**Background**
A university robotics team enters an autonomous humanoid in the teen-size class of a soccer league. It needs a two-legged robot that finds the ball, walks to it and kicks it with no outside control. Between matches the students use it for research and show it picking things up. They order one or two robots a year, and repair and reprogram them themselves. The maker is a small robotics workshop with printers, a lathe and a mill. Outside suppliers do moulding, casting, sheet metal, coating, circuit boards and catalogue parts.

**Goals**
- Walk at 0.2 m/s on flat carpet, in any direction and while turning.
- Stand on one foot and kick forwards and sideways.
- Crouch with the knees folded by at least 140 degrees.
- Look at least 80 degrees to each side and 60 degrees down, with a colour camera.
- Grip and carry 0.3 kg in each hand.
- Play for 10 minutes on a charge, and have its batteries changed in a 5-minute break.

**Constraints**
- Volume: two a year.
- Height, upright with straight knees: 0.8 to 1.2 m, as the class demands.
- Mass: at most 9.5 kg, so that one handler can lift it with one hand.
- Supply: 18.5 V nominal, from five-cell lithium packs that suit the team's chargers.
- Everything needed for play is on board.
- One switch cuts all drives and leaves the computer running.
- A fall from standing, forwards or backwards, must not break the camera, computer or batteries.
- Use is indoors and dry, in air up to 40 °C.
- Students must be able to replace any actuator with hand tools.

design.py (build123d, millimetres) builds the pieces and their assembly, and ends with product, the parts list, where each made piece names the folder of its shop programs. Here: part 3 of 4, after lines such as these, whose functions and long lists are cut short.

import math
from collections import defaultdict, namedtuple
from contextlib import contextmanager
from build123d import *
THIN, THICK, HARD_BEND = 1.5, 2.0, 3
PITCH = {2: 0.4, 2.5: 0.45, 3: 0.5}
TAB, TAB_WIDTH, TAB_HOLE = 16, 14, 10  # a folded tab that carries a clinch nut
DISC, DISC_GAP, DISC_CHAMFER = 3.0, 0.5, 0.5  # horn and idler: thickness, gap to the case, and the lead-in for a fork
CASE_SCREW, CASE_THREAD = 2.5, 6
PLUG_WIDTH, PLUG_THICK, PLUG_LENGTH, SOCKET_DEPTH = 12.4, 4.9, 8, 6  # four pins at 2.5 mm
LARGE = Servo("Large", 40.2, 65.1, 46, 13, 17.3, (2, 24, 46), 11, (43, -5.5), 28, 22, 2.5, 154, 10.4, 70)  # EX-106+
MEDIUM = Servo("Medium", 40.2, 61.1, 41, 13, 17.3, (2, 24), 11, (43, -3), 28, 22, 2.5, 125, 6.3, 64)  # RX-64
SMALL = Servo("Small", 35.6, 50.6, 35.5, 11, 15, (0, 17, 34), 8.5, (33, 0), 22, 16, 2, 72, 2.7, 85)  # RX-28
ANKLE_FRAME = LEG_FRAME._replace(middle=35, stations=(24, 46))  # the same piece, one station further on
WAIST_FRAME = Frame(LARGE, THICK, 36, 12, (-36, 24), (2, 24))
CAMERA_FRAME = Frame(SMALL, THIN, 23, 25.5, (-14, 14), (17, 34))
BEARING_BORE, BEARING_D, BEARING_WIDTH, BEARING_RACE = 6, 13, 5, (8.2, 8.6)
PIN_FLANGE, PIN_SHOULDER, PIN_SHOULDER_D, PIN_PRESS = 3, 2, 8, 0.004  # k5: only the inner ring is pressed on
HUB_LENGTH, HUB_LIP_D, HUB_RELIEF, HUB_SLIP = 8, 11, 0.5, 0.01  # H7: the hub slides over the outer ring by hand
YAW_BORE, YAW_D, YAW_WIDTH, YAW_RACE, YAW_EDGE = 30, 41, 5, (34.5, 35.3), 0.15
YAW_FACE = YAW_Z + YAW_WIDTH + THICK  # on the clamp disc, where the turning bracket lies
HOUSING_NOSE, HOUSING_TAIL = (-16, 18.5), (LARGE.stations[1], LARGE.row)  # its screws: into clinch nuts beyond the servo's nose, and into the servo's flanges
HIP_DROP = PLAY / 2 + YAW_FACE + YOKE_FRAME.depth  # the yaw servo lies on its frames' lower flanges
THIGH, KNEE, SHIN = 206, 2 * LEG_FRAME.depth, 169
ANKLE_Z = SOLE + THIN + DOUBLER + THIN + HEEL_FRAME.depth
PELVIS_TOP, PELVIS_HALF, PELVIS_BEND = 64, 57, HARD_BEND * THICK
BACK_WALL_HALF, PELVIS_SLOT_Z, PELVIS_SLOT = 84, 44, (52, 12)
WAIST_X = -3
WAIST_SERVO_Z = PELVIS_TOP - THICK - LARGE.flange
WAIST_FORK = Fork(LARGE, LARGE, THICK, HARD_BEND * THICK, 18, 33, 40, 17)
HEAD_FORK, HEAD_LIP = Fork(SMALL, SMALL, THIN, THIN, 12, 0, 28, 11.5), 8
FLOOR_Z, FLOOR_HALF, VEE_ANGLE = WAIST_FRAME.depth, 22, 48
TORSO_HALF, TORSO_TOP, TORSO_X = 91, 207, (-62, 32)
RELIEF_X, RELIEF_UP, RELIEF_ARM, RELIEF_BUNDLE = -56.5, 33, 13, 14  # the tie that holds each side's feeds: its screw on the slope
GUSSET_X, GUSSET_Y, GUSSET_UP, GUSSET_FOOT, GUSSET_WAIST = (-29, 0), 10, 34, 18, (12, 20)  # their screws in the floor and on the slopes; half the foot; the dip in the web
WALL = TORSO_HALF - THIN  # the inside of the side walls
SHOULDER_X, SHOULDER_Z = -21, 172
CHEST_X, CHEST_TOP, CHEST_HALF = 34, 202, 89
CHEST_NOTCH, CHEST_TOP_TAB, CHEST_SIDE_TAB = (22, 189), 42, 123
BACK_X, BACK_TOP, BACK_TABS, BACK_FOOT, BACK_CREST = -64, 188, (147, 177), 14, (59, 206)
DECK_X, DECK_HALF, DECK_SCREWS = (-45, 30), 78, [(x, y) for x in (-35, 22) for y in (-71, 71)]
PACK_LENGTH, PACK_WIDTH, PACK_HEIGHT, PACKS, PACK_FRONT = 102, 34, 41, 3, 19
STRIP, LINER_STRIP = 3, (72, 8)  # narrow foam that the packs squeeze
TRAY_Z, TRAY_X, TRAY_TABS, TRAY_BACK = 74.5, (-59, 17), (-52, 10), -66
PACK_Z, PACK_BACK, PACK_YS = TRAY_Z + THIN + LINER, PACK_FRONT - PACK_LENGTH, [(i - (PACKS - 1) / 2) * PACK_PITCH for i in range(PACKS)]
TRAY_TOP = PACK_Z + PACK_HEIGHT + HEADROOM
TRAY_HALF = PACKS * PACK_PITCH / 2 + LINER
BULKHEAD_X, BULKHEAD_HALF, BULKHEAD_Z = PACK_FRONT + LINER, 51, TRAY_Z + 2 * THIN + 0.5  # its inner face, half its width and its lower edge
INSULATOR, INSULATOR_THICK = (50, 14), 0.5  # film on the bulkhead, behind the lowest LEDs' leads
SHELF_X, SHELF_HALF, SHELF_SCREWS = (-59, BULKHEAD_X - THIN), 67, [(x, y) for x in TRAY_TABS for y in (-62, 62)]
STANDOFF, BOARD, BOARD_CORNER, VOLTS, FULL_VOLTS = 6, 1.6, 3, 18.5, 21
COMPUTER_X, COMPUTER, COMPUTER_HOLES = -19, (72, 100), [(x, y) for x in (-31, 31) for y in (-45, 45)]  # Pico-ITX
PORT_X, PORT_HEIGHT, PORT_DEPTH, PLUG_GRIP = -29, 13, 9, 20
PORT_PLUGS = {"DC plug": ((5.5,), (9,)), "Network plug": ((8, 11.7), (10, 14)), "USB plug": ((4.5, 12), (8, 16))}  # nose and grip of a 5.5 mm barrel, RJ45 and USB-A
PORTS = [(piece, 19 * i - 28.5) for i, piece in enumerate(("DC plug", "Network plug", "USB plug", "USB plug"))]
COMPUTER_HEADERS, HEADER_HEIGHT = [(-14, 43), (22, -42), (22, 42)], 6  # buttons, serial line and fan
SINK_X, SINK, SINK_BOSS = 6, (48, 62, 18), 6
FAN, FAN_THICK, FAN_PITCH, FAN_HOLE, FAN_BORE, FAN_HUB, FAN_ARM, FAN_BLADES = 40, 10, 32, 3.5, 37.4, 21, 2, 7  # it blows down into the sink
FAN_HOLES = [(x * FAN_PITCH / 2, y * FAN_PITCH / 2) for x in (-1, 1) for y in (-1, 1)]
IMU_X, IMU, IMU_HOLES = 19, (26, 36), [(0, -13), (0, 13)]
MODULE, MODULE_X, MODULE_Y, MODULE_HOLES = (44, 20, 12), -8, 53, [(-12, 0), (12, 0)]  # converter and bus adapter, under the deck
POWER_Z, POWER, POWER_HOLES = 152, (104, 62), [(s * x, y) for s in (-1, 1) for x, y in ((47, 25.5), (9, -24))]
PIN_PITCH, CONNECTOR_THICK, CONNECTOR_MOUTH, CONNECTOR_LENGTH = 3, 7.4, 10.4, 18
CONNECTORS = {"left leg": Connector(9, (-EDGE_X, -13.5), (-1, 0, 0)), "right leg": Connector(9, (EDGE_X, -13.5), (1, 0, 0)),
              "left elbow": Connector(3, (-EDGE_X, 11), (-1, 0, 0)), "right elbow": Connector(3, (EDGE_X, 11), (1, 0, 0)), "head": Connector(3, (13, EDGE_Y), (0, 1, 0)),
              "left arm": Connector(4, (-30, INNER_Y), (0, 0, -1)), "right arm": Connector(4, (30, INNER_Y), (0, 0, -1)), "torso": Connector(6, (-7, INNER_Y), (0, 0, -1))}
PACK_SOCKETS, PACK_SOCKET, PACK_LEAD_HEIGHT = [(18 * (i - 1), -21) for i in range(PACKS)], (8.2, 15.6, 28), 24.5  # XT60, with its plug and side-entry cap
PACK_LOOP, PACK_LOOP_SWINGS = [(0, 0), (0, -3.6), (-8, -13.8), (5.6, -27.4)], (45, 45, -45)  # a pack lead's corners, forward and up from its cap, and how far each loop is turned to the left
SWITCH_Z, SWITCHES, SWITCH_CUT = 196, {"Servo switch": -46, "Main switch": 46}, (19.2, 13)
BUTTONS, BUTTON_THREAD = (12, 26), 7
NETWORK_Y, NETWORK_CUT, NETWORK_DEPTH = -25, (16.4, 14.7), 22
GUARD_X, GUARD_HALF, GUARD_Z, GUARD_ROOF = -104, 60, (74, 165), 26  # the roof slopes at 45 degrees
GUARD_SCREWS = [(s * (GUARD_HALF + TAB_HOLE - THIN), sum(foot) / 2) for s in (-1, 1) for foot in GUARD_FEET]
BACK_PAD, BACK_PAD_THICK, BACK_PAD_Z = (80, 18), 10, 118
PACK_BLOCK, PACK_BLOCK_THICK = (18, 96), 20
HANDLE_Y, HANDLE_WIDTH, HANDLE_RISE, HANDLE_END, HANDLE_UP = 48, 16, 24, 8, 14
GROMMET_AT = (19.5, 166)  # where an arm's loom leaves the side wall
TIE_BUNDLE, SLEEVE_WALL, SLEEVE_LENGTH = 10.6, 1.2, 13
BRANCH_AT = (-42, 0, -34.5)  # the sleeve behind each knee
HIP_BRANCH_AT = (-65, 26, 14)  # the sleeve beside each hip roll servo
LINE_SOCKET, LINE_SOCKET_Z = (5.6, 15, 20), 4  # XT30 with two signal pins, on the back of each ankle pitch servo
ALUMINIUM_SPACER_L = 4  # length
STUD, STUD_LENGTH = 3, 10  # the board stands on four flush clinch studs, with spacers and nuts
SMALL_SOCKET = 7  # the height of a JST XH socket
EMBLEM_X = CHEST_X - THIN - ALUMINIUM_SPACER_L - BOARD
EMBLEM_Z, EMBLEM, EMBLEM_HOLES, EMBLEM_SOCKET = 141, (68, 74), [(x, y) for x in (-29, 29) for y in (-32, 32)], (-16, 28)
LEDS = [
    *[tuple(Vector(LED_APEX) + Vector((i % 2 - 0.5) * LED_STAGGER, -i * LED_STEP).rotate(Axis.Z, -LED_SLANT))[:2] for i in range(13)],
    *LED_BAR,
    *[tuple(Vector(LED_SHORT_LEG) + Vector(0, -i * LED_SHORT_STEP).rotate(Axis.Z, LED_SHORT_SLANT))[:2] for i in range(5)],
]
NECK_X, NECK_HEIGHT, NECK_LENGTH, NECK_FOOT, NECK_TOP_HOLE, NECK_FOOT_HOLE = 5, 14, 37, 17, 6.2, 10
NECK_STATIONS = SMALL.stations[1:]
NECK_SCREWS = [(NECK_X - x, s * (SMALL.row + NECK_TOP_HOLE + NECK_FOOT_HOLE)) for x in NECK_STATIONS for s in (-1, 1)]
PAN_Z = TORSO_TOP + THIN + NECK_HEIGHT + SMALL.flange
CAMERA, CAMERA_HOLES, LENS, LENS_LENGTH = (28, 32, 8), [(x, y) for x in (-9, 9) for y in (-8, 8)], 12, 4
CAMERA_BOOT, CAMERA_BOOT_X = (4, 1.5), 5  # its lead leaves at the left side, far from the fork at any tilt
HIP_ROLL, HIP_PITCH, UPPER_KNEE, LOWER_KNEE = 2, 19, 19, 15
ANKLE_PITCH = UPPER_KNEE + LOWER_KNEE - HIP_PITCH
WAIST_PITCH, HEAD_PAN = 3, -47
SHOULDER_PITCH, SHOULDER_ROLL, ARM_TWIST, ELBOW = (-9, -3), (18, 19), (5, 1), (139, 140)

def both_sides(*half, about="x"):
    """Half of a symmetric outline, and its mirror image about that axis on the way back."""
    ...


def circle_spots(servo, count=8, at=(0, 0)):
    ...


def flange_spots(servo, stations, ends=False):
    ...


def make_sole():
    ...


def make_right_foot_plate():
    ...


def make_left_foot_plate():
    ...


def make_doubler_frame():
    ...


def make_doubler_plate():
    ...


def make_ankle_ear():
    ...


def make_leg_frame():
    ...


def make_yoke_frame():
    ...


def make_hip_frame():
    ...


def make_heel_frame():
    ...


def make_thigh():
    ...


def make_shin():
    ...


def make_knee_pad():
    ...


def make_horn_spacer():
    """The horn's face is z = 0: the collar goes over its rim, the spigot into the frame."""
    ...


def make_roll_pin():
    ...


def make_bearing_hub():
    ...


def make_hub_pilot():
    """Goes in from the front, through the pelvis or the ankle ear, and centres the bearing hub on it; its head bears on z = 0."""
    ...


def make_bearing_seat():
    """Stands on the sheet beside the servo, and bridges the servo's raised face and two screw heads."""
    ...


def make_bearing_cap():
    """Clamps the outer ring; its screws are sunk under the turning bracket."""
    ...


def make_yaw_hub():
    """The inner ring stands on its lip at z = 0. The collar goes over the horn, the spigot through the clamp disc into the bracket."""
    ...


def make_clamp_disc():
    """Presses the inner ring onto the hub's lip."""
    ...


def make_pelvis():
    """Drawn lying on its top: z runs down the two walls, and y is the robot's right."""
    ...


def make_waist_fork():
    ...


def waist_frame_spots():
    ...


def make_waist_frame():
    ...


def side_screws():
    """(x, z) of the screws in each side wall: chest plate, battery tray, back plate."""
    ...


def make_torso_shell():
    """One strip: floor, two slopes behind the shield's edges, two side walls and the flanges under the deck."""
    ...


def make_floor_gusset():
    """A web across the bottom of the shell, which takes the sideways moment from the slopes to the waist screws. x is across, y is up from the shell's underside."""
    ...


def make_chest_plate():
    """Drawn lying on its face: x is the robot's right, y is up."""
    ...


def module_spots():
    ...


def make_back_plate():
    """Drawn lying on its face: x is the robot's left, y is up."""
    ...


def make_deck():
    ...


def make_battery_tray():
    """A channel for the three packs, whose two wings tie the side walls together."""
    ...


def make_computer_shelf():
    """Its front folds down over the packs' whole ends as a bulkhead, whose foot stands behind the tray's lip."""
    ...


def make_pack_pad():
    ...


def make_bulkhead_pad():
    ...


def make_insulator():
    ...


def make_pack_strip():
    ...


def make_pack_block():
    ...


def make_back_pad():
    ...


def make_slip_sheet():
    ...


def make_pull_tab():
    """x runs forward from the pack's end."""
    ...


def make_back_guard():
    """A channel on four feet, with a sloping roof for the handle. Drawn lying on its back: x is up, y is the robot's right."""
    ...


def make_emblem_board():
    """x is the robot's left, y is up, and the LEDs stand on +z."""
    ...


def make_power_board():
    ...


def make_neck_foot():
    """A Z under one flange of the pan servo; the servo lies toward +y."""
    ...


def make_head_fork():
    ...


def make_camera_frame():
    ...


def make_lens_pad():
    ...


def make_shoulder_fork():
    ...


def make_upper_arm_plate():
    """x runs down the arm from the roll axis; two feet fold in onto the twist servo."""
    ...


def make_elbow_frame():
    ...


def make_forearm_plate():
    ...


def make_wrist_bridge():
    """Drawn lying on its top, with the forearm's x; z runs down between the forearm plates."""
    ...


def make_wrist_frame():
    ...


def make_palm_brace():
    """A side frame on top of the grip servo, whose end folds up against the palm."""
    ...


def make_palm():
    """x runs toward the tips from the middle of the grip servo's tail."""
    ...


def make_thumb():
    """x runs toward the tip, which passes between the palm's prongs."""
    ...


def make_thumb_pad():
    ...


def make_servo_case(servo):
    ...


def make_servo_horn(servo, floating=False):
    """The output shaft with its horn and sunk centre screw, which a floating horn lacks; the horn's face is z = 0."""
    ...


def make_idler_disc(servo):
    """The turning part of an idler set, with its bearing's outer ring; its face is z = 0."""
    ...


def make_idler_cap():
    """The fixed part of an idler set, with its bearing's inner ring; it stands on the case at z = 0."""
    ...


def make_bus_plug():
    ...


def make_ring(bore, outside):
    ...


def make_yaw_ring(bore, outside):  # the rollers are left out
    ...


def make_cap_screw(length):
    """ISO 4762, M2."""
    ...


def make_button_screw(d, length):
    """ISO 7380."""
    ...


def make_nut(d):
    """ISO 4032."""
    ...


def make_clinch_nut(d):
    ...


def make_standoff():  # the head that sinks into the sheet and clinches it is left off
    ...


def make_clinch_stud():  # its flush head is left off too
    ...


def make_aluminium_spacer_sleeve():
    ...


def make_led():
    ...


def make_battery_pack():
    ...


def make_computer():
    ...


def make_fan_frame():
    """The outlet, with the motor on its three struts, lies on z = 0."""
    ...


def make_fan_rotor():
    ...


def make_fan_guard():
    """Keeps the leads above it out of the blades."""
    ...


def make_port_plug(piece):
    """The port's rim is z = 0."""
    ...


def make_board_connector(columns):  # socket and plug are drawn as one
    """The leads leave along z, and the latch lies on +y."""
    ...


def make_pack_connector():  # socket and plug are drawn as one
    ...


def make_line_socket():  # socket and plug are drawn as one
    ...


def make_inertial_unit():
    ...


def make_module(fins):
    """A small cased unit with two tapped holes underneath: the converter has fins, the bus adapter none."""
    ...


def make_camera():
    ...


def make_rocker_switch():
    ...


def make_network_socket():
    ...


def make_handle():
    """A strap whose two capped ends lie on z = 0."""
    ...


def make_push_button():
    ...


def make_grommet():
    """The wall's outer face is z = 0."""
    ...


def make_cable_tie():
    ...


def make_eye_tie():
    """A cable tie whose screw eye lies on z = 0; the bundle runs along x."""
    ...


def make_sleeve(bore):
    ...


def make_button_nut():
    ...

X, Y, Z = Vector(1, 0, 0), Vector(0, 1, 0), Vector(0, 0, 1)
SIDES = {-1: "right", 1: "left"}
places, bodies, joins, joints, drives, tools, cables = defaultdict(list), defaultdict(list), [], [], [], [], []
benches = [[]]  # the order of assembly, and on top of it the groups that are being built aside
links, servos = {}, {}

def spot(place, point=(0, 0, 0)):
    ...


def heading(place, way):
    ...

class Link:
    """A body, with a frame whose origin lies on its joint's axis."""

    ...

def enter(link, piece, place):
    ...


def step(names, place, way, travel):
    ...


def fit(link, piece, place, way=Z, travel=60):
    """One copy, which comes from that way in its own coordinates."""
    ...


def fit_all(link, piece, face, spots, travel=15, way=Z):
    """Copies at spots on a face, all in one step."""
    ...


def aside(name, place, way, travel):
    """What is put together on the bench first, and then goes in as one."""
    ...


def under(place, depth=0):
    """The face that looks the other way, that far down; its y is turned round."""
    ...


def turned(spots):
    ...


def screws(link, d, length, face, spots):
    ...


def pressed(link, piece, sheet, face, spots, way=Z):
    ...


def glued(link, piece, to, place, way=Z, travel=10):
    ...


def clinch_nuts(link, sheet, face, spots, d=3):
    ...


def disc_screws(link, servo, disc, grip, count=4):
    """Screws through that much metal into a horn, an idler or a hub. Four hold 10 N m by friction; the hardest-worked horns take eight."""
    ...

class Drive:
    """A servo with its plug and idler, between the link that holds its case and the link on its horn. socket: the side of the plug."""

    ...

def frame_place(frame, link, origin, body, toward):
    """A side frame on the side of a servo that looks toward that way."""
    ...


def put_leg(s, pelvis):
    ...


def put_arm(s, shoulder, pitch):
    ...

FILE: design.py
def put_head(torso, deck_face):
    neck = torso.hinge("head pan", "neck", (NECK_X, 0, PAN_Z + SMALL.face), Z, HEAD_PAN, (-90, 90))
    head = neck.hinge("head tilt", "head", (0, 0, HEAD_FORK.height), Y, 0, (-20, 70))
    with aside("neck and head", torso.frame, Z, 30):
        pan = Drive(SMALL, torso, (NECK_X, 0, PAN_Z), -X, Z, neck, Z, -Y)
        for s in (-1, 1):
            fit(torso, "Neck foot", deck_face * Pos(NECK_X - sum(NECK_STATIONS) / 2, s * (SMALL.row + NECK_TOP_HOLE), 0) * Rot(0, 0, 90 + 90 * s), -Z, 20)
        pan.flange_screws(flange_spots(SMALL, NECK_STATIONS), THIN, faces=(-1,))
        fit(neck, "Head fork", neck.at(), travel=20)
        disc_screws(neck, SMALL, pan.horn, THIN)
        with aside("head", head.frame, Z, 50):
            frame = frame_place(CAMERA_FRAME, head, (0, 0, 0), Z, X)
            fit(head, "Camera frame", frame)
            camera = fit(head, "Camera", under(frame), travel=15)
            screws(head, 2, 12, under(frame, CAMERA[2]), CAMERA_HOLES)
            fit_all(head, "Nut M2", frame * Pos(0, 0, THIN), CAMERA_HOLES)
            glued(head, "Lens pad", camera, under(frame, CAMERA[2]))
            tilt = Drive(SMALL, head, (0, 0, 0), Z, Y, neck, -X, -X, idler=True)
            tilt.frame_screws(CAMERA_FRAME, X)
        tilt.fork_screws(THIN)
    screws(torso, 3, 5, deck_face * Pos(0, 0, THIN), NECK_SCREWS)


def slope_place(s, x, up):
    """On the outside of a slope of the shell, with y up the slope."""
    way = Y.rotate(Axis.X, 90 - s * (90 - VEE_ANGLE))
    return links["torso"].at(Vector(x, s * FLOOR_HALF, FLOOR_Z) + way * up, X * -s, (X * -s).cross(way))


def power_face():
    """The side of the power board that carries its parts."""
    return links["torso"].at((BACK_X + THIN - STANDOFF - BOARD, 0, POWER_Z), -Y, -X)


def fan_place():
    return links["torso"].at((COMPUTER_X + SINK_X, 0, TRAY_TOP + STANDOFF + BOARD + SINK[2]))


def connector_place(name):
    _, at, way = CONNECTORS[name]
    if way[2]:
        return power_face() * Plane((*at, -BOARD), x_dir=-X, z_dir=way).location
    return power_face() * Plane((*at, CONNECTOR_THICK / 2), x_dir=Z.cross(Vector(way)), z_dir=way).location


def put_back_plate(torso, plate):
    """The switches and the power board."""
    outside = torso.at((BACK_X, 0, 0), -Y, -X)
    clinch_nuts(torso, plate, torso.at((BACK_X + THIN, 0, 0), Y, X), GUARD_SCREWS)
    pressed(torso, "Standoff", plate, outside * Pos(0, POWER_Z, -THIN), POWER_HOLES, -Z)
    for piece, y in (*SWITCHES.items(), ("Network socket", NETWORK_Y)):
        joins.append([fit(torso, piece, outside * Pos(-y, SWITCH_Z), travel=30), plate, "snap"])
    buttons = [(-y, SWITCH_Z) for y in BUTTONS]
    fit_all(torso, "Push button", outside, buttons, way=-Z)
    fit_all(torso, "Button nut", outside, buttons)
    with aside("power board", outside, Z, 25):
        board = fit(torso, "Power board", power_face() * Pos(0, 0, -BOARD))
        for name, (columns, _, way) in CONNECTORS.items():
            joins.append([fit(torso, f"Connector 2x{columns}", connector_place(name), Z if way[2] else Y, 10), board, "solder"])
        joins.extend([socket, board, "solder"] for socket in fit_all(torso, "Pack connector", power_face(), PACK_SOCKETS))
    screws(torso, 3, 5, power_face(), POWER_HOLES)

def put_packs(torso):
    """The packs slide in from behind, and the guard shuts them in."""
    for i, y in enumerate(PACK_YS, 1):
        with aside(f"pack {i}", torso.frame, -X, 115):
            pack = fit(torso, "Battery pack", torso.at((PACK_FRONT, y, PACK_Z)))
            glued(torso, "Pull tab", pack, under(torso.at((PACK_BACK, y, PACK_Z))))
            for s in SIDES:
                glued(torso, "Slip sheet", pack, torso.at((PACK_FRONT - PACK_LENGTH / 2, y + s * PACK_WIDTH / 2, PACK_Z + PACK_HEIGHT / 2), X, Y * s))
    back = torso.at((GUARD_X, 0, 0), Z, X)
    roof = back * Pos(GUARD_Z[1], 0, 2 * THIN) * Rot(0, -45, 0) * Pos(HANDLE_UP, 0, -2 * THIN) * Rot(0, 0, 90)
    ends = [(s * HANDLE_Y, 0) for s in (-1, 1)]
    with aside("back guard", back, -Z, 50):
        guard = fit(torso, "Back guard", back)
        clinch_nuts(torso, guard, roof * Pos(0, 0, THIN), ends)
        fit(torso, "Handle", under(roof), travel=20)
        screws(torso, 3, 6, under(roof, THICK), ends)
        glued(torso, "Pack block", guard, back * Pos(PACK_Z + 2 + PACK_BLOCK[0] / 2, 0, THIN), travel=45)
        for s in (-1, 1):
            glued(torso, "Back pad", guard, under(back) * Pos(BACK_PAD_Z, s * (GUARD_HALF - 2 * THIN - BACK_PAD[1] / 2)))
    screws(torso, 3, 5, torso.at((BACK_X - THIN, 0, 0), -Y, -X), GUARD_SCREWS)


def put_torso(waist, torso, shoulders):
    level = lambda z: torso.at((0, 0, z))
    wall = lambda s, y: torso.at((0, s * y, 0), X, Y * s)
    on_wall = lambda s, spots: turned(spots) if s > 0 else spots
    chest_spots, tray_spots, back_spots = side_screws()
    bay_x = sum(TRAY_X) / 2

    def side_nuts(sheet, spots):
        for s in (-1, 1):
            clinch_nuts(torso, sheet, under(wall(s, WALL), THIN), turned(on_wall(s, spots)))

    def side_fastening(spots):
        for s in (-1, 1):
            screws(torso, 3, 5, wall(s, TORSO_HALF), on_wall(s, spots))

    shell = fit(torso, "Torso shell", level(FLOOR_Z))
    clinch_nuts(torso, shell, under(level(TORSO_TOP), THIN), DECK_SCREWS)
    for s in SIDES:
        joins.append([fit(torso, "Grommet", wall(s, TORSO_HALF) * Pos(*on_wall(s, [GROMMET_AT])[0]), travel=10), shell, "snap"])
        relief = slope_place(s, RELIEF_X, RELIEF_UP)
        clinch_nuts(torso, shell, under(relief, THIN), [(0, 0)])
        fit(torso, "Eye tie", relief, travel=20)
        screws(torso, 3, 5, relief * Pos(0, 0, THIN), [(0, 0)])
    pressed(torso, "Standoff", shell, torso.at((IMU_X, 0, FLOOR_Z)), IMU_HOLES, -Z)
    frame = frame_place(WAIST_FRAME, torso, (0, 0, 0), -X, Z)
    with aside("waist frame", frame, Z, 20):
        clinch_nuts(torso, fit(torso, "Waist frame", frame), frame * Pos(0, 0, THICK), waist_frame_spots(), 2.5)
    for x, way in zip(GUSSET_X, (-1, 1)):
        with aside(f"gusset {'rear' if way < 0 else 'front'}", torso.frame, Z, 50):
            gusset = fit(torso, "Floor gusset", torso.at((x - way * TAB_HOLE, 0, FLOOR_Z), Y * way, X * way))
            for s in SIDES:
                clinch_nuts(torso, gusset, under(slope_place(s, x, GUSSET_UP), 2 * THIN), [(0, 0)])
        for s in SIDES:
            screws(torso, 3, 5, slope_place(s, x, GUSSET_UP), [(0, 0)])
    screws(torso, 2.5, 8, under(frame, 2 * THIN), waist_frame_spots())
    fit(torso, "Inertial unit", torso.at((IMU_X, 0, FLOOR_Z + STANDOFF)), travel=25)
    screws(torso, 3, 5, torso.at((IMU_X, 0, FLOOR_Z + STANDOFF + BOARD)), IMU_HOLES)
    with aside("battery tray", torso.frame, -X, 110):
        tray = fit(torso, "Battery tray", level(TRAY_Z))
        side_nuts(tray, tray_spots)
        clinch_nuts(torso, tray, under(level(TRAY_TOP), THIN), SHELF_SCREWS)
        glued(torso, "Pack pad", tray, torso.at((bay_x, 0, TRAY_Z + THIN)), travel=60)
        for s in SIDES:
            glued(torso, "Pack strip", tray, torso.at((bay_x, s * TRAY_HALF, TRAY_Z + LINER_STRIP[1]), X, Y * -s), Y * s, 60)
        with aside("computer shelf", torso.frame, Z, 60):
            shelf = fit(torso, "Computer shelf", level(TRAY_TOP))
            pressed(torso, "Standoff", shelf, torso.at((COMPUTER_X, 0, TRAY_TOP)), COMPUTER_HOLES, -Z)
            for y in PACK_YS:
                glued(torso, "Pack strip", shelf, under(torso.at((bay_x, y, TRAY_TOP))))
            glued(torso, "Bulkhead pad", shelf, torso.at((BULKHEAD_X, 0, PACK_Z + PACK_HEIGHT / 2), Y, -X), travel=90)
            glued(torso, "Insulator", shelf, torso.at((BULKHEAD_X + THIN, 0, TRAY_TOP - THIN - INSULATOR[1] / 2), Y, X))
        screws(torso, 3, 5, level(TRAY_TOP + THIN), SHELF_SCREWS)
    side_fastening(tray_spots)
    pitches = {}
    for s, shoulder in shoulders.items():
        pitches[s] = Drive(MEDIUM, torso, (SHOULDER_X, s * (WALL - MEDIUM.flange), SHOULDER_Z), -Z, Y * s, shoulder, Y * -s, X, travel=60)
        pitches[s].flange_screws(flange_spots(MEDIUM, MEDIUM.stations, ends=True), THIN, faces=(1,))
    with aside("computer", torso.frame, Z, 90):
        computer = fit(torso, "Computer", torso.at((COMPUTER_X, 0, TRAY_TOP + STANDOFF)))
        step([enter(torso, piece, fan_place()) for piece in ("Fan frame", "Fan rotor")], torso.frame, Z, 15)
        fit(torso, "Fan guard", fan_place() * Pos(0, 0, FAN_THICK), travel=10)
        screws(torso, 3, 16, fan_place() * Pos(0, 0, FAN_THICK + THIN), FAN_HOLES)
    screws(torso, 3, 5, torso.at((COMPUTER_X, 0, TRAY_TOP + STANDOFF + BOARD)), COMPUTER_HOLES)
    for piece, y in PORTS:
        joins.append([fit(torso, piece, torso.at((COMPUTER_X + PORT_X, y, TRAY_TOP + STANDOFF + BOARD + PORT_HEIGHT)), travel=15), computer, "press"])

    with aside("back plate", torso.frame, -X, 40):
        plate = fit(torso, "Back plate", torso.at((BACK_X, 0, 0), Y, X))
        side_nuts(plate, back_spots)
        clinch_nuts(torso, plate, level(FLOOR_Z + 2 * THIN), [(BACK_X + TAB_HOLE, 0)])
        put_back_plate(torso, plate)
    side_fastening(back_spots)
    screws(torso, 3, 5, under(level(FLOOR_Z)), [(BACK_X + TAB_HOLE, 0)])

    chest = torso.at((CHEST_X, 0, 0), -Y, -X)
    with aside("chest plate", torso.frame, X, 30):
        plate = fit(torso, "Chest plate", chest)
        side_nuts(plate, chest_spots)
        top_spots = [(CHEST_X - TAB_HOLE, s * CHEST_TOP_TAB) for s in (-1, 1)]
        clinch_nuts(torso, plate, under(level(TORSO_TOP), THIN), top_spots)
        pressed(torso, "Clinch stud", plate, chest * Pos(0, EMBLEM_Z), EMBLEM_HOLES, -Z)
        fit_all(torso, "Board spacer", chest * Pos(0, EMBLEM_Z, THIN), EMBLEM_HOLES)
        emblem = torso.at((EMBLEM_X, 0, EMBLEM_Z), Y, X)
        with aside("emblem", emblem, -Z, 25):
            carrier = fit(torso, "Emblem board", emblem)
            joins.extend([led, carrier, "solder"] for led in fit_all(torso, "LED", emblem * Pos(0, -EMBLEM_Z, BOARD), LEDS))
        fit_all(torso, "Nut M3", under(emblem), EMBLEM_HOLES)
    side_fastening(chest_spots)

    deck_face = level(TORSO_TOP + THIN)
    with aside("deck", torso.frame, Z, 20):
        clinch_nuts(torso, fit(torso, "Deck", level(TORSO_TOP)), under(level(TORSO_TOP)), NECK_SCREWS)
        for s, piece in ((-1, "Converter"), (1, "Bus adapter")):
            fit(torso, piece, under(torso.at((MODULE_X, s * MODULE_Y, TORSO_TOP))), travel=20)
        screws(torso, 3, 6, deck_face, module_spots())
    screws(torso, 3, 5, deck_face, DECK_SCREWS + top_spots)
    put_head(torso, deck_face)
    pitch = Drive(LARGE, torso, (0, 0, 0), -X, -Y, waist, -Z, Z, idler=True)
    pitch.frame_screws(WAIST_FRAME, Z)
    return pitch, pitches


def put_robot():
    cos = lambda a: math.cos(math.radians(a))
    leg = HIP_DROP + THIGH * cos(HIP_PITCH) + KNEE * cos(HIP_PITCH - UPPER_KNEE) + SHIN * cos(ANKLE_PITCH) + ANKLE_FRAME.middle
    pelvis = Link("pelvis", Pos(0, 0, ANKLE_Z + leg * cos(HIP_ROLL)))
    waist = pelvis.hinge("waist yaw", "waist", (WAIST_X, 0, WAIST_SERVO_Z + YAW_FACE), Z, 0, (-30, 30))
    torso = waist.hinge("waist pitch", "torso", (WAIST_FORK.offset, 0, WAIST_FORK.height), Y, WAIST_PITCH, (-20, 60))
    horn_y = WALL - MEDIUM.flange + MEDIUM.face
    shoulders = {s: torso.hinge(f"{side} shoulder pitch", f"{side} shoulder", (SHOULDER_X, s * horn_y, SHOULDER_Z), -Y, SHOULDER_PITCH[s > 0], (-140, 140)) for s, side in SIDES.items()}
    sheet = fit(pelvis, "Pelvis", pelvis.at((0, 0, PELVIS_TOP), X, -Z))
    clinch_nuts(pelvis, sheet, pelvis.at((WAIST_X, 0, PELVIS_TOP - THICK), -X, -Z), both_sides(HOUSING_NOSE), 2.5)
    yaw = Drive(LARGE, pelvis, (WAIST_X, 0, WAIST_SERVO_Z), -X, Z, waist, -Z, -Y, travel=100, floating=True)
    yaw.flange_screws(flange_spots(LARGE, LARGE.stations[::2]), THICK, faces=(1,))
    for s in SIDES:
        put_leg(s, pelvis)
    yaw.yaw_bearing("Waist fork", waist.at())
    with aside("torso", waist.frame, Z, 60):
        pitch, shoulder_pitches = put_torso(waist, torso, shoulders)
    pitch.fork_screws(THICK)
    for s in SIDES:
        put_arm(s, shoulders[s], shoulder_pitches[s])
    put_packs(torso)


# Cables. A way is a list of corners, each on its link; the cable runs straight between them and rounds each as widely as it can.

BLUE, BLACK, RED, YELLOW = "#2f62d6 plastic", "black rubber", "#b0242a plastic", "#c8b820 plastic"
# A servo's two supply wires and the RS-485 pair are AWG 22, with thin walls: four cores make a lead, six a double lead, eight a feed. A loom has a thicker sleeve.
LOOM, FEED, DOUBLE_LEAD, LEAD, WIRE = 6, 5, 4, 3, 1.3  # diameters
SMALL_LEAD, PACK_WIRE = 2.4, 3.4  # signals and up to 1 A; AWG 14
TIE_LANES = {"waist": (-5.2, 0), "hip": (-1.9, -3.6), "ankle": (-1.9, 3.6), "knee": (3.4, -2.6), "elbow": (3.4, 2.6)}  # in the eye tie: up the slope, and out from it


def on(link, *corners, s=1):
    """Corners in a link's own frame; s = -1 mirrors them to the right side."""
    return [(link, Vector(spot(links[link].frame, (x, s * y, z)))) for x, y, z in corners]


def out_of(link, place, point, reach):
    """A point on a plug, and a corner that far straight out from it."""
    return [(link, Vector(spot(place * Pos(*point), (0, 0, out)))) for out in (0, reach)]


def plug(joint, reach, across=0):
    """A servo's plug; across: from its middle toward the horn."""
    return out_of(servos[joint].link.name, servos[joint].plug, (0, across, PLUG_LENGTH), reach)


def outlet(name, along, reach, row=0):
    """A connector of the power board, along its rows and across them."""
    return out_of("torso", connector_place(name), (along, row, CONNECTOR_LENGTH), reach)


def tied(name, s, behind, ahead):
    """Forward through the tie under the shell, from one x to another."""
    up, out = TIE_LANES[name]
    return [("torso", Vector(spot(slope_place(s, x, RELIEF_UP - RELIEF_ARM + up), (0, 0, RELIEF_BUNDLE / 2 + 1.5 + out)))) for x in (behind, RELIEF_X, ahead)]


def cable(d, finish, way, beside=0):
    """beside: how far it lies to the left of that way."""
    points = [p + Y * beside for _, p in way]
    runs = [b - a for a, b in zip(points, points[1:])]
    turns = [0, *(math.tan(math.radians(a.get_angle(b)) / 2) for a, b in zip(runs, runs[1:])), 0]
    radii = [run.length / max(a + b, 1e-6) for run, a, b in zip(runs, turns, turns[1:])]
    stops = [(way[0][0], points[0], runs[0])]
    for i in range(1, len(runs)):
        reach = turns[i] * min(radii[i - 1], radii[i])
        stops += [(way[i][0], points[i] + run.normalized() * (k * reach), run) for k, run in ((-1, runs[i - 1]), (1, runs[i]))]
    stops.append((way[-1][0], points[-1], runs[-1]))
    kept = [stops[0], *(b for a, b in zip(stops, stops[1:-1]) if min((b[1] - a[1]).length, (b[1] - points[-1]).length) > 1), stops[-1]]
    cables.append({"d": d, "finish": finish, "through": [[link, [round(v, 2) for v in p], [round(v, 4) for v in run.normalized()]] for link, p, run in kept]})


def on_cable(piece, run, how):
    """A tie or a sleeve in the middle of a straight run."""
    (link, a), *_, (_, b) = run
    benches[-1].append({"put": [enter(links[link], piece, Plane((a + b) / 2, z_dir=b - a).location)], "in_place": how})


def leg_cables(s):
    side = SIDES[s]
    at = lambda link, *corners: on(link if link in links else f"{side} {link}", *corners, s=s)
    end = lambda joint, *reach: plug(f"{side} {joint}", *reach)
    start = lambda up, reach: outlet(f"{side} leg", -s * up, reach)
    waist = start(-11, 10) + at("torso", (-79, 71, 101), (-86, 60, 67)) + tied("waist", s, -86, -46)
    if s > 0:
        cable(LEAD, BLACK, waist + at("torso", (-42, 29, 31)) + plug("waist pitch", 9.5)[::-1])
    else:
        cable(LEAD, BLACK, waist + at("torso", (-33, 34, 4)) + at("pelvis", (-84, 46, 100), (-86, 46, 72), (-47, 35, 74)) + plug("waist yaw", 11)[::-1])
    past_the_waist = start(-5, 16) + at("torso", (-78, 77, 95)) + tied("hip", s, -80, -22) + at("pelvis", (-2, 32, 77), (-105, 27, 74), (-105, 18, PELVIS_SLOT_Z))
    cable(FEED, BLACK, past_the_waist + end("hip roll", 22, -3)[::-1])

    # Beside the roll servo the hip's feed parts. One lead hangs behind the pitch servo and comes to its plug from below; the other goes under the roll servo to the yaw servo.
    fork = lambda dx, *zs: at("pelvis", *[(HIP_BRANCH_AT[0] + dx, HIP_BRANCH_AT[1], HIP_BRANCH_AT[2] + z) for z in zs])
    half = SLEEVE_LENGTH / 2
    cable(DOUBLE_LEAD, BLACK, end("hip roll", 13, 3) + fork(0, half, -half))
    on_cable("Hip sleeve", fork(0, half, -half), "threaded")
    cable(LEAD, BLACK, fork(-1.5, -half, -22) + at("pelvis", (-110, 27, -28)) + at("hip yoke", (-95, -26, -2), (-60, -12, -35)) + end("hip pitch", 12)[::-1])
    if s < 0:  # a sleeved loom hangs across the right hip; on the left a plain lead lies behind the servo
        cable(FEED, BLACK, fork(2.5, -half, -44) + at("hip", (-58, 4, -27), (-54, 36, -23), (-20, 53, -50), (22, 53, -61), (52, 45, -38)) + end("hip yaw", 28)[::-1])
    else:
        cable(LEAD, BLACK, fork(1.5, -half, -48) + at("hip", (-62, 2, -36), (-62, 42, -26)) + end("hip yaw", 26)[::-1])

    # Two blue feeds run down behind the thigh. On the right they swing round outside the knee; on the left they hang behind it.
    thigh_tie, shin_tie = at("thigh", (-47, 22, -158), (-45, 24, -169), (-43, 26, -180)), at("shin", (-65, 26, -102), (-66, 24, -95), (-67, 22, -88))
    loops = {"knee": at("knee", (-17, 34, -15), (22, 42, -42)) + at("shin", (54, 44, -22), (42, 46, -72), (4, 43, -108), (-40, 40, -129), (-58, 21, -120)),
             "ankle": at("knee", (-12, 46, -11), (40, 48, -42)) + at("shin", (76, 50, -12), (62, 50, -58), (20, 50, -98), (-30, 47, -133), (-61, 35, -120))}
    if s > 0:
        loops = {"knee": at("knee", (-42, 29, -40)) + at("shin", (-27, 35, -80), (-27, 34, -129), (-56, 22, -126)),
                 "ankle": at("knee", (-41, 39, -40)) + at("shin", (-22, 41, -80), (-24, 41, -130), (-60, 34, -126))}
    branch = lambda y, z, *xs: at("knee", *[(x, BRANCH_AT[1] + y, BRANCH_AT[2] + z) for x in xs])
    mouth = BRANCH_AT[0] + SLEEVE_LENGTH / 2
    sleeves = {"knee": branch(0, 0, mouth - SLEEVE_LENGTH, mouth), "ankle": at("ankle", (-40, 4, 8), (-48, 14, 4))}
    ankle_loop = at("shin", (-44, 8, -52), (18, 4, -98), (22, 14, -146)) + at("ankle", (52, -4, 14), (60, -46, 8), (14, -46, -24), (-16, -41, -16), (-27, -39, 14), (-28, -11, 14))
    tails = {"knee": at("shin", (-69, 8, -76), (-71, -21, -77)) + branch(0, 0, mouth - 28),
             "ankle": at("shin", (-72, 19, -67)) + (ankle_loop if s < 0 else at("shin", (-43, 7, -45), (-18, -17, -134)) + at("ankle", (-28, -11, 14)))}
    downs = {"knee": start(9, 28) + at("torso", (-75, 85, 98)) + tied("knee", s, -74, -16) + at("pelvis", (-4, 38, 83), (-110, 9, 88), (-111, 7, 11), (-56, 14, -52)),
             "ankle": start(2, 22) + at("torso", (-82, 82, 92)) + tied("ankle", s, -80, -34) + at("pelvis", (-12, 50, 82), (-112, 13, 86), (-113, 13, 11), (-54, 23, -48))}
    for name, k in (("knee", -1), ("ankle", 1)):
        beside = lambda way: [(link, p + Y * (s * k * FEED / 2)) for link, p in way]
        cable(FEED, BLUE, downs[name] + beside(at("thigh", (-46, 18, -82), (-50, 22, -137)) + thigh_tie) + loops[name] + beside(shin_tie) + tails[name] + sleeves[name])
        on_cable("Branch sleeve" if name == "knee" else "Splice sleeve", sleeves[name], "threaded")
    for run in (thigh_tie, shin_tie):
        on_cable("Cable tie", run, "tied")
    cable(LEAD, BLACK, sleeves["ankle"][1:] + at("ankle", (-52, 19, 4), (-90, 17, -6)) + end("ankle roll", 10)[::-1])

    # Behind the knee its feed parts: over the upper servo, through the frame to the lower one, and in four red wires to the ankle.
    cable(LEAD, BLUE, branch(0, 1.9, mouth, mouth + 10) + at("knee", (-22, 4, 30)) + end("upper knee", 9.3)[::-1])
    cable(LEAD, BLACK, branch(-1.6, -0.9, mouth, mouth + 8) + at("knee", (-14, -5.5, -34.5), (42, -5.5, -34.5), (74, -20, -18), (76, -18, -66), (64, -8, -90)) + end("lower knee", 10)[::-1])
    line = lambda x, *zs: at("ankle", *[(-LARGE.width / 2 - x, LARGE.socket[1], LINE_SOCKET_Z + z) for z in zs])
    top = LINE_SOCKET[2] / 2
    flat = at("knee", (-27, 4, -48), (-38, 7, -66), (-56, 23, -78)) + at("shin", (-66, 12, -94), (-68, 8, -124), (-38, 0, -128)) + line(2.2, top + 14, top)
    pigtail = line(2.8, -top, -top - 3) + line(6, -top - 9) + end("ankle pitch", 4)[::-1]
    for k in (-1.5, -0.5, 0.5, 1.5):  # the wires part at the line socket, so that the plug inside the frame is never drawn
        cable(WIRE, RED, branch(0, -3.2, mouth, mouth + 6) + flat, k * WIRE)
        cable(WIRE, RED, pigtail, k * WIRE)


def arm_cables(s):
    side = SIDES[s]
    at = lambda link, *corners: on(link if link in links else f"{side} {link}", *corners, s=s)
    end = lambda joint, *reach: plug(f"{side} {joint}", *reach)
    x, z = GROMMET_AT
    cable(LEAD, BLACK, outlet(f"{side} arm", s * -3.5, 22) + at("torso", (4, 33, 171), (20, 50, 149)) + end("shoulder pitch", 13)[::-1])
    branch = at("upper arm", (-30, 14, -104), (-30, 0, -106), (-30, -14, -108))
    if s < 0:  # the loom to the grip sags between the right forearm's plates, and runs along the outside of the left one
        sag = at("forearm", (23, -42, 52), (23, -3, 50), (25, 0, 6), (68, 0, 6))
    else:
        straight = at("forearm", (84, -33, 20), (100, -32, 28))
        sag = at("elbow block", (41, -43, 60), (2, -34, -9)) + straight + at("forearm", (124, -30, 42), (98, 4, 52))
        on_cable("Loom sleeve", straight, "threaded")
    cable(LOOM, BLACK, outlet(f"{side} arm", s * 2, 24) + at("torso", (x, 38, z), (x, TORSO_HALF + 22, z))
          + at("upper arm", (32, 20, -8), (10, 48, -32), (-14, 52, -70), (-30, 38, -101)) + branch + at("upper arm", (-31, -36, -112), (0, -41, -136)) + sag + end("grip", 38)[::-1])
    on_cable("Loom sleeve", branch, "threaded")
    cable(LEAD, BLACK, at("upper arm", (-30, 5, -110), (-30, 34, -116)) + end("arm twist", 11)[::-1])

    # The blue feed hangs in a loop in the armpit, which the raised arm draws out.
    armpit = at("torso", (-2, 56, 22), (20, 55, 10), (26, 76, 36), (15, 103, 78), (4, 101, 136), (-45, 95, 136), (-44, 93, 83))
    cable(FEED, BLUE, outlet(f"{side} elbow", 0, 34) + at("torso", (-74, 95, 102)) + tied("elbow", s, -74, -30) + armpit + end("shoulder roll", 17, -3)[::-1])
    cable(LEAD, BLUE, end("shoulder roll", 10, 3) + at("upper arm", (2, -30, -64), (0, 10, -76), (-6, 27, -112), (2, 27, -168), (-14, 37, -183)) + at("elbow block", (-42, 28, 29), (-37, -1, 29)) + end("elbow", 0)[:1])


def torso_cables():
    at = lambda *corners: on("torso", *corners)
    board_z = TRAY_TOP + STANDOFF + BOARD
    supply, network, camera, adapter = (at(*[(COMPUTER_X + PORT_X, y, board_z + PORT_HEIGHT + PLUG_GRIP + up) for up in (0, 9.5)]) for _, y in PORTS)
    (buttons_x, buttons_y), (serial_x, serial_y), (fan_x, fan_y) = [(COMPUTER_X + x, y) for x, y in COMPUTER_HEADERS]
    header_z, pair = board_z + HEADER_HEIGHT, ((-1, RED), (1, BLACK))
    pin = lambda column, reach, row=0: outlet("torso", (column - 2.5) * PIN_PITCH, reach, row * PIN_PITCH / 2)
    module = lambda s, x: at(*[(MODULE_X + x, s * (MODULE_Y - MODULE[1] / 2 - out), TORSO_TOP - MODULE[2] / 2) for out in (12, 0)])
    cable(DOUBLE_LEAD, BLUE, outlet("head", -2, 14) + at((-70, -30, 214), (-40, -72, 217)) + plug("head pan", 22)[::-1])
    cable(LEAD, BLACK, outlet("head", 2, 24) + at((-64, 14, 232), (-46, 74, 282)) + plug("head tilt", 30)[::-1])
    # The camera's lead runs back along the head, above the fork's ear, and hangs behind it in a loop for pan and tilt.
    boot = on("head", *[(CAMERA_FRAME.depth + CAMERA[2] / 2, CAMERA[1] / 2 + CAMERA_BOOT[1] + out, CAMERA_FRAME.middle + CAMERA_BOOT_X) for out in (0, 8.5)])
    cable(SMALL_LEAD, BLACK, boot + on("head", (6, 24, 30), (-34, 20, 28)) + on("neck", (-106, 15, 38), (-90, -8, -14)) + at((-54, 4, 226), (-54, 2, 204), (-28, 3, 196), (-20, 9, 172)) + camera[::-1])
    cable(SMALL_LEAD, BLACK, pin(1, 14) + at((-22, -12, 186)) + module(-1, -4))
    cable(SMALL_LEAD, BLACK, supply + at((8, -26, 174)) + module(-1, 16))
    cable(SMALL_LEAD, BLACK, pin(3.5, 14) + at((-20, 16, 186)) + module(1, -4))
    cable(LEAD, BLACK, adapter + at((8, 22, 171)) + module(1, 16))
    x = BACK_X + NETWORK_DEPTH
    cable(LEAD, BLACK, at((x, NETWORK_Y, SWITCH_Z), (x + 18, NETWORK_Y, SWITCH_Z), (-24, -14, 172)) + network[::-1])
    emblem = (EMBLEM_SOCKET[0], EMBLEM_Z + EMBLEM_SOCKET[1])
    cable(SMALL_LEAD, RED, pin(2, 24) + at((-12, -4, 176), (4, *emblem), (EMBLEM_X - SMALL_SOCKET, *emblem)))
    imu_x = IMU_X + 2 - IMU[0] / 2
    cable(SMALL_LEAD, BLACK, at((imu_x, 0, FLOOR_Z + STANDOFF + BOARD + HEADER_HEIGHT), (imu_x, 0, 64), (27, serial_y, 68), (27, serial_y, 148), (serial_x, serial_y, 148), (serial_x, serial_y, header_z)))
    for k, colour in pair:
        for y, column, down in zip(SWITCHES.values(), (0, 5), (at((-38, -30, 185)), at((-38, 33, 188)))):
            cable(WIRE, colour, at(*[(BACK_X + x, y + k * 3.5, SWITCH_Z) for x in (17.1, 22)]) + [(link, p + Z * (k * WIRE)) for link, p in down] + pin(column, 8, k)[::-1])
        x, y, z = COMPUTER_X + SINK_X + k * WIRE / 2, fan_y - k * WIRE / 2, board_z + SINK[2] + FAN_ARM
        cable(WIRE, colour, at((x, FAN / 2, z), (x, y, z), (fan_x, y, z), (fan_x, y, header_z)))
        for i, y in enumerate(BUTTONS):
            header = (buttons_x + (1 - 2 * i + k / 2) * 2.5, buttons_y)
            cable(WIRE, colour, at(*[(BACK_X + x, y + 2 * k, SWITCH_Z) for x in (16.6, 32 - 6 * i + 1.5 * k)]) + at((*header, 192 - 3 * i + k), (*header, header_z)))
        # Each pack's lead hangs in a loop above the pack block, so that its plug comes off while the pack is seated.
        for (x, y), swing in zip(PACK_SOCKETS, PACK_LOOP_SWINGS):
            cap = spot(links["torso"].frame.inverse() * power_face(), (x, y - PACK_SOCKET[1] / 2, PACK_LEAD_HEIGHT))
            loop = Pos(*cap) * Rot(0, 0, swing)
            way = [Vector(spot(loop, (ahead, k * PACK_WIRE / 2, up))) for ahead, up in PACK_LOOP]
            rise = Vector(heading(loop, X + Z))
            cable(PACK_WIRE, colour, at(*way, way[-1] + rise * ((PACK_BACK - way[-1].X) / rise.X)))


def put_cables():
    for s in SIDES:
        leg_cables(s)
        arm_cables(s)
    torso_cables()


def made(folder, material, finish="aluminium", **more):
    return {"folder": folder, "material": material, "finish": finish, **more}


def thread(d, spots, z0, z1, male=False, pitch=None):
    return [{"male": male, "d": d, "pitch": pitch or PITCH[d], "from": [x, y, z0], "to": [x, y, z1]} for x, y in spots]


def servo_pieces(servo, model, ratio):
    name = f"bus servo Dynamixel {model}, 18.5 V, {servo.stall} N m stall, {servo.rpm} rpm, {ratio}:1 metal gears, position encoder and RS-485 driver inside"
    flanges = [t for s in (-1, 1) for t in thread(CASE_SCREW, flange_spots(servo, servo.stations, ends=True), s * servo.flange, s * (servo.flange - CASE_THREAD))]
    return {f"{servo.name} servo case": {"bought": name, "finish": "black plastic", "material": "PA6-GF30", "grams": servo.grams - 6, "threads": flanges + thread(3, [(0, 0)], -servo.thick / 2, CASE_THREAD - servo.thick / 2)},
            f"{servo.name} servo horn": {"bought": name, "finish": "aluminium", "material": "aluminium 7075-T6", "grams": 6, "threads": thread(servo.screw, circle_spots(servo), 0, -DISC)}}


def idler_pieces(servo):
    name = f"servo idler set {servo.disc} mm with ball bearing"
    return {f"Idler cap {servo.disc}": {"bought": name, "finish": "steel", "grams": 1.5},
            f"Idler disc {servo.disc}": {"bought": name, "finish": "aluminium", "grams": 4, "threads": thread(servo.screw, circle_spots(servo), 0, -DISC)}}


def legs(**angles):
    return {f"{side} {joint.replace('_', ' ')}": a for side in SIDES.values() for joint, a in angles.items()}


def stride(side, lift, swing):
    """One leg lifted and swung forward, with the sole kept level."""
    return {f"{side} hip pitch": lift + swing, f"{side} upper knee": lift, f"{side} lower knee": lift, f"{side} ankle pitch": lift - swing}


def copies(name, piece):
    return [place * piece for place in places[name]]


if __name__ == "__main__":
    put_robot()
    put_cables()
    assembly = Compound(children=[
        *copies("Pelvis", make_pelvis()),  # Pelvis
        *copies("Large servo case", make_servo_case(LARGE)),  # Large servo case
        *copies("Large servo horn", make_servo_horn(LARGE)),  # Large servo horn
        *copies("Yaw servo horn", make_servo_horn(LARGE, floating=True)),  # Yaw servo horn
        *copies("Bus plug", make_bus_plug()),  # Bus plug
        *copies("Horn spacer", make_horn_spacer()),  # Horn spacer
        *copies("Hip frame", make_hip_frame()),  # Hip frame
        *copies("Roll pin", make_roll_pin()),  # Roll pin
        *copies("Bearing inner ring", make_ring(BEARING_BORE, BEARING_RACE[0])),  # Bearing inner ring
        *copies("Bearing outer ring", make_ring(BEARING_RACE[1], BEARING_D)),  # Bearing outer ring
        *copies("Bearing hub", make_bearing_hub()),  # Bearing hub
        *copies("Hub pilot", make_hub_pilot()),  # Hub pilot
        *copies("Bearing seat", make_bearing_seat()),  # Bearing seat
        *copies("Bearing cap", make_bearing_cap()),  # Bearing cap
        *copies("Yaw inner ring", make_yaw_ring(YAW_BORE, YAW_RACE[0])),  # Yaw inner ring
        *copies("Yaw outer ring", make_yaw_ring(YAW_RACE[1], YAW_D)),  # Yaw outer ring
        *copies("Yaw hub", make_yaw_hub()),  # Yaw hub
        *copies("Clamp disc", make_clamp_disc()),  # Clamp disc
        *copies("Yoke frame", make_yoke_frame()),  # Yoke frame
        *copies("Leg frame", make_leg_frame()),  # Leg frame
        *copies("Idler cap 28", make_idler_cap()),  # Idler cap 28
        *copies("Idler disc 28", make_idler_disc(LARGE)),  # Idler disc 28
        *copies("Thigh", make_thigh()),  # Thigh
        *copies("Knee pad", make_knee_pad()),  # Knee pad
        *copies("Shin", make_shin()),  # Shin
        *copies("Doubler plate", make_doubler_plate()),  # Doubler plate
        *copies("Heel frame", make_heel_frame()),  # Heel frame
        *copies("Line socket", make_line_socket()),  # Line socket
        *copies("Ankle ear", make_ankle_ear()),  # Ankle ear
        *copies("Doubler frame", make_doubler_frame()),  # Doubler frame
        *copies("Right foot plate", make_right_foot_plate()),  # Right foot plate
        *copies("Sole", make_sole()),  # Sole
        *copies("Left foot plate", make_left_foot_plate()),  # Left foot plate
        *copies("Waist fork", make_waist_fork()),  # Waist fork
        *copies("Torso shell", make_torso_shell()),  # Torso shell
        *copies("Grommet", make_grommet()),  # Grommet
        *copies("Eye tie", make_eye_tie()),  # Eye tie
        *copies("Waist frame", make_waist_frame()),  # Waist frame
        *copies("Floor gusset", make_floor_gusset()),  # Floor gusset
        *copies("Inertial unit", make_inertial_unit()),  # Inertial unit
        *copies("Battery tray", make_battery_tray()),  # Battery tray
        *copies("Pack pad", make_pack_pad()),  # Pack pad
        *copies("Pack strip", make_pack_strip()),  # Pack strip
        *copies("Medium servo case", make_servo_case(MEDIUM)),  # Medium servo case
        *copies("Medium servo horn", make_servo_horn(MEDIUM)),  # Medium servo horn
        *copies("Computer shelf", make_computer_shelf()),  # Computer shelf
        *copies("Bulkhead pad", make_bulkhead_pad()),  # Bulkhead pad
        *copies("Insulator", make_insulator()),  # Insulator
        *copies("Computer", make_computer()),  # Computer
        *copies("Fan frame", make_fan_frame()),  # Fan frame
        *copies("Fan rotor", make_fan_rotor()),  # Fan rotor
        *copies("Fan guard", make_fan_guard()),  # Fan guard
        *copies("DC plug", make_port_plug("DC plug")),  # DC plug
        *copies("Network plug", make_port_plug("Network plug")),  # Network plug
        *copies("USB plug", make_port_plug("USB plug")),  # USB plug
        *copies("Back plate", make_back_plate()),  # Back plate
        *copies("Converter", make_module(fins=8)),  # Converter
        *copies("Bus adapter", make_module(fins=0)),  # Bus adapter
        *copies("Power board", make_power_board()),  # Power board
        *copies("Connector 2x9", make_board_connector(9)),  # Connector 2x9

        *copies("Connector 2x6", make_board_connector(6)),  # Connector 2x6
        *copies("Connector 2x4", make_board_connector(4)),  # Connector 2x4
        *copies("Connector 2x3", make_board_connector(3)),  # Connector 2x3
        *copies("Pack connector", make_pack_connector()),  # Pack connector
        *copies("Servo switch", make_rocker_switch()),  # Servo switch
        *copies("Main switch", make_rocker_switch()),  # Main switch
        *copies("Network socket", make_network_socket()),  # Network socket
        *copies("Push button", make_push_button()),  # Push button
        *copies("Button nut", make_button_nut()),  # Button nut
        *copies("Chest plate", make_chest_plate()),  # Chest plate
        *copies("Board spacer", make_aluminium_spacer_sleeve()),  # Board spacer
        *copies("Emblem board", make_emblem_board()),  # Emblem board
        *copies("LED", make_led()),  # LED
        *copies("Deck", make_deck()),  # Deck
        *copies("Small servo case", make_servo_case(SMALL)),  # Small servo case
        *copies("Small servo horn", make_servo_horn(SMALL)),  # Small servo horn
        *copies("Neck foot", make_neck_foot()),  # Neck foot
        *copies("Head fork", make_head_fork()),  # Head fork
        *copies("Camera frame", make_camera_frame()),  # Camera frame
        *copies("Camera", make_camera()),  # Camera
        *copies("Lens pad", make_lens_pad()),  # Lens pad
        *copies("Idler cap 22", make_idler_cap()),  # Idler cap 22
        *copies("Idler disc 22", make_idler_disc(SMALL)),  # Idler disc 22
        *copies("Shoulder fork", make_shoulder_fork()),  # Shoulder fork
        *copies("Upper arm plate", make_upper_arm_plate()),  # Upper arm plate
        *copies("Elbow frame", make_elbow_frame()),  # Elbow frame
        *copies("Forearm plate", make_forearm_plate()),  # Forearm plate
        *copies("Wrist bridge", make_wrist_bridge()),  # Wrist bridge
        *copies("Wrist frame", make_wrist_frame()),  # Wrist frame
        *copies("Palm", make_palm()),  # Palm
        *copies("Palm brace", make_palm_brace()),  # Palm brace
        *copies("Thumb", make_thumb()),  # Thumb
        *copies("Thumb pad", make_thumb_pad()),  # Thumb pad
        *copies("Battery pack", make_battery_pack()),  # Battery pack
        *copies("Pull tab", make_pull_tab()),  # Pull tab
        *copies("Slip sheet", make_slip_sheet()),  # Slip sheet
        *copies("Back guard", make_back_guard()),  # Back guard
        *copies("Handle", make_handle()),  # Handle
        *copies("Pack block", make_pack_block()),  # Pack block
        *copies("Back pad", make_back_pad()),  # Back pad
        *copies("Cable tie", make_cable_tie()),  # Cable tie
        *copies("Branch sleeve", make_sleeve(FEED)),  # Branch sleeve
        *copies("Hip sleeve", make_sleeve(DOUBLE_LEAD)),  # Hip sleeve
        *copies("Splice sleeve", make_sleeve(FEED)),  # Splice sleeve
        *copies("Loom sleeve", make_sleeve(LOOM)),  # Loom sleeve
        *copies("Clinch nut M2.5", make_clinch_nut(2.5)),  # Clinch nut M2.5
        *copies("Clinch nut M3", make_clinch_nut(3)),  # Clinch nut M3
        *copies("Clinch stud", make_clinch_stud()),  # Clinch stud
        *copies("Nut M2", make_nut(2)),  # Nut M2
        *copies("Nut M2.5", make_nut(2.5)),  # Nut M2.5
        *copies("Nut M3", make_nut(3)),  # Nut M3
        *copies("Screw M2.5x10", make_button_screw(2.5, 10)),  # Screw M2.5x10
        *copies("Screw M2.5x12", make_button_screw(2.5, 12)),  # Screw M2.5x12
        *copies("Screw M2.5x14", make_button_screw(2.5, 14)),  # Screw M2.5x14
        *copies("Screw M2.5x4", make_button_screw(2.5, 4)),  # Screw M2.5x4
        *copies("Screw M2.5x5", make_button_screw(2.5, 5)),  # Screw M2.5x5
        *copies("Screw M2.5x6", make_button_screw(2.5, 6)),  # Screw M2.5x6
        *copies("Screw M2.5x8", make_button_screw(2.5, 8)),  # Screw M2.5x8
        *copies("Screw M2x12", make_cap_screw(12)),  # Screw M2x12
        *copies("Screw M2x4", make_cap_screw(4)),  # Screw M2x4
        *copies("Screw M3x10", make_button_screw(3, 10)),  # Screw M3x10
        *copies("Screw M3x16", make_button_screw(3, 16)),  # Screw M3x16
        *copies("Screw M3x5", make_button_screw(3, 5)),  # Screw M3x5
        *copies("Screw M3x6", make_button_screw(3, 6)),  # Screw M3x6
        *copies("Standoff", make_standoff()),  # Standoff
    ])

    HARD, SOFT = "aluminium 6061-T6", "aluminium 5052-H32"
    product = {
        "name": "AcYut teen-size soccer humanoid",
        "yearly": 2,
        "pieces": {
            **{name: made(name.lower().replace(" ", "_"), HARD) for name in (
                "Pelvis", "Thigh", "Shin", "Right foot plate", "Left foot plate", "Doubler frame", "Doubler plate", "Waist fork", "Torso shell", "Deck",
                "Shoulder fork", "Forearm plate", "Palm", "Thumb", "Horn spacer", "Hub pilot", "Bearing seat", "Bearing cap", "Yaw hub", "Clamp disc")},
            **{name: made(name.lower().replace(" ", "_"), SOFT) for name in (  # 6061-T6 would crack at their tight folds; this yields at 190 MPa
                "Leg frame", "Yoke frame", "Hip frame", "Heel frame", "Ankle ear", "Waist frame", "Floor gusset", "Chest plate", "Back plate", "Battery tray", "Computer shelf", "Back guard",
                "Neck foot", "Head fork", "Camera frame", "Upper arm plate", "Elbow frame", "Wrist bridge", "Wrist frame", "Palm brace")},
            "Roll pin": made("roll_pin", HARD, "black anodised aluminium", threads=thread(LARGE.screw, circle_spots(LARGE, 4), 0, PIN_FLANGE)),
            "Bearing hub": made("bearing_hub", HARD, threads=thread(LARGE.screw, circle_spots(LARGE, 4), HUB_LENGTH, 0)),
            "Sole": made("sole", "foam", "black rubber"),  # firm closed-cell foam rubber
            "Knee pad": made("knee_pad", "foam", "black rubber"),  # the same foam
            **{name: made(name.lower().replace(" ", "_"), "foam", "black rubber") for name in ("Back pad", "Lens pad", "Pack pad", "Bulkhead pad", "Pack strip", "Pack block")},
            "Pull tab": made("pull_tab", "PET", "clear"),
            "Slip sheet": made("slip_sheet", "PET", "clear"),
            "Insulator": made("insulator", "PET", "clear"),
            "Thumb pad": made("thumb_pad", "rubber", "#d9d2a8 rubber"),
            "Emblem board": made("emblem_board", "FR4", "green plastic"),
            "Power board": made("power_board", "FR4", "green plastic"),
            **servo_pieces(LARGE, "EX-106+", 184), **servo_pieces(MEDIUM, "RX-64", 200), **servo_pieces(SMALL, "RX-28", 193),
            "Yaw servo horn": servo_pieces(LARGE, "EX-106+", 184)["Large servo horn"],
            **idler_pieces(LARGE), **idler_pieces(SMALL),
            "Bus plug": {"bought": "keyed plug, 4 pins at 2.5 mm, Molex 5264", "finish": "#e4e0d0 plastic", "material": "PA6", "grams": 0.6},
            "Bearing inner ring": {"bought": "BEARING 686"},
            "Bearing outer ring": {"bought": "BEARING 686"},
            **{name: {"bought": "crossed roller bearing 30 x 41 x 5, slim, static 1.97 kN and 34 N m", "material": "bearing steel", "finish": "steel", "grams": grams}
               for name, grams in (("Yaw inner ring", 9), ("Yaw outer ring", 12))},
            **{name: {"bought": "axial fan 40 x 40 x 10, 12 V, 11 m3/h", "material": "PBT-GF30", "finish": "black plastic", "grams": grams} for name, grams in (("Fan frame", 9.9), ("Fan rotor", 6.8))},
            "Fan guard": {"bought": "moulded guard for a 40 mm fan", "material": "ABS", "finish": "black plastic", "grams": 1.2},
            "Battery pack": {"bought": "lithium polymer battery pack 5S, 18.5 V, 2700 mAh, 25 C, with XT60 lead, balance socket, and a protection board that reads its own thermistor", "finish": "#30343c plastic", "grams": 300},
            "Computer": {"bought": "Pico-ITX computer 1.8 GHz, 12 V 12 W, with heat sink, fan header, flash storage and 802.11a/b/g wireless", "finish": "#27503a plastic", "grams": 140,
                         "threads": thread(3, [(SINK_X + x, y) for x, y in FAN_HOLES], BOARD + SINK[2], BOARD + SINK[2] - CASE_THREAD)},
            "Inertial unit": {"bought": "nine-axis inertial unit, 300 deg/s, 3 g, with 8-bit microcontroller, TTL serial, 5 V", "finish": "red plastic", "grams": 6},
            "Converter": {"bought": "step-down converter module, 15 to 24 V in, 12 V 3 A out", "finish": "dark grey paint", "grams": 20, "threads": thread(3, MODULE_HOLES, 0, CASE_THREAD)},
            "Bus adapter": {"bought": "USB to RS-485 adapter, 1 Mbit/s, 5 V", "finish": "black plastic", "grams": 12, "threads": thread(3, MODULE_HOLES, 0, CASE_THREAD)},
            "Camera": {"bought": "USB colour CMOS camera 640 x 480, 24 frames/s, 5 V, with lens", "finish": "black plastic", "grams": 16},
            **{name: {"bought": f"rocker switch 21 x 15, {colour}, 1-pole, 6 A, snap-in", "finish": f"{colour} plastic", "material": "PA6", "grams": 4} for name, colour in zip(SWITCHES, ("red", "black"))},
            **{f"Connector 2x{c.columns}": {"bought": f"Molex {series} header and latching plug, 2 x {c.columns} pins, {amps} A a pin", "finish": "black plastic", "material": "PA6", "grams": round(0.6 + 0.5 * c.columns, 1)}
               for name, c in CONNECTORS.items() for series, amps in [("Micro-Fit+", 13) if "leg" in name else ("Micro-Fit 3.0", 5)]},
            "Pack connector": {"bought": "XT60 board socket and plug with side-entry cap, 30 A, 60 A peak", "finish": "yellow plastic", "material": "PA6", "grams": 7},
            "Line socket": {"bought": "keyed in-line socket and plug XT30 (2+2), two power pins of 15 A and two signal pins", "finish": "black plastic", "material": "PA6", "grams": 3},
            "Network socket": {"bought": "snap-in RJ45 socket on a slim lead", "finish": "black plastic", "material": "PA6", "grams": 4},
            **{name: {"bought": f"moulded {kind} plug", "finish": "black plastic", "material": "PVC", "grams": 3} for name, kind in zip(PORT_PLUGS, ("5.5 x 2.5 mm barrel", "RJ45", "USB-A"))},
            "Handle": {"bought": "webbing strap handle 16 x 112 with capped ends, 300 N", "finish": "black plastic", "material": "PP", "grams": 6},
            "Push button": {"bought": "panel push button M7, momentary, 1 A", "finish": "black plastic", "grams": 3, "threads": thread(BUTTON_THREAD, [(0, 0)], 5.5, -THIN, True, 0.75)},
            "Button nut": {"bought": "panel nut M7 x 0.75", "finish": "steel", "grams": 0.7, "threads": thread(BUTTON_THREAD, [(0, 0)], 0, 2, pitch=0.75)},
            "Grommet": {"bought": "rubber push-in grommet for an 18 mm hole, 14 mm bore, 1.5 mm panel", "material": "rubber", "finish": "black rubber", "grams": 1.2, "flexible": True},
            "Cable tie": {"bought": "cable tie 2.5 x 100, nylon, 80 N", "material": "PA6", "finish": "white plastic", "grams": 0.3, "flexible": True},
            "Eye tie": {"bought": "cable tie 2.5 x 110 with screw eye M3, nylon, 80 N", "material": "PA6", "finish": "black plastic", "grams": 0.4},
            **{name: {"bought": f"heat-shrink sleeve for a {d} mm cable, {SLEEVE_LENGTH} long", "material": "HDPE", "finish": colour, "grams": 0.3}
               for name, d, colour in (("Branch sleeve", FEED, BLUE), ("Hip sleeve", DOUBLE_LEAD, "black plastic"), ("Splice sleeve", FEED, YELLOW), ("Loom sleeve", LOOM, YELLOW))},
            "LED": {"bought": "LED 5", "finish": "#b4f020 plastic"},
            "Clinch stud": {"bought": f"STUD M{STUD}x{STUD_LENGTH}"},
            "Board spacer": {"bought": f"aluminium round spacer M3 x {ALUMINIUM_SPACER_L}, plain, outside 6", "material": "aluminium", "finish": "plain aluminium", "grams": 0.22},
            "Standoff": {"bought": f"STANDOFF M3x{STANDOFF}"},
            **{name: {"bought": name.replace("Screw", "ISO4762" if "M2x" in name else "ISO7380"), "finish": "zinc steel"} for name in places if name.startswith("Screw")},
            **{name: {"bought": name.replace("Nut", "ISO4032")} for name in places if name.startswith("Nut")},
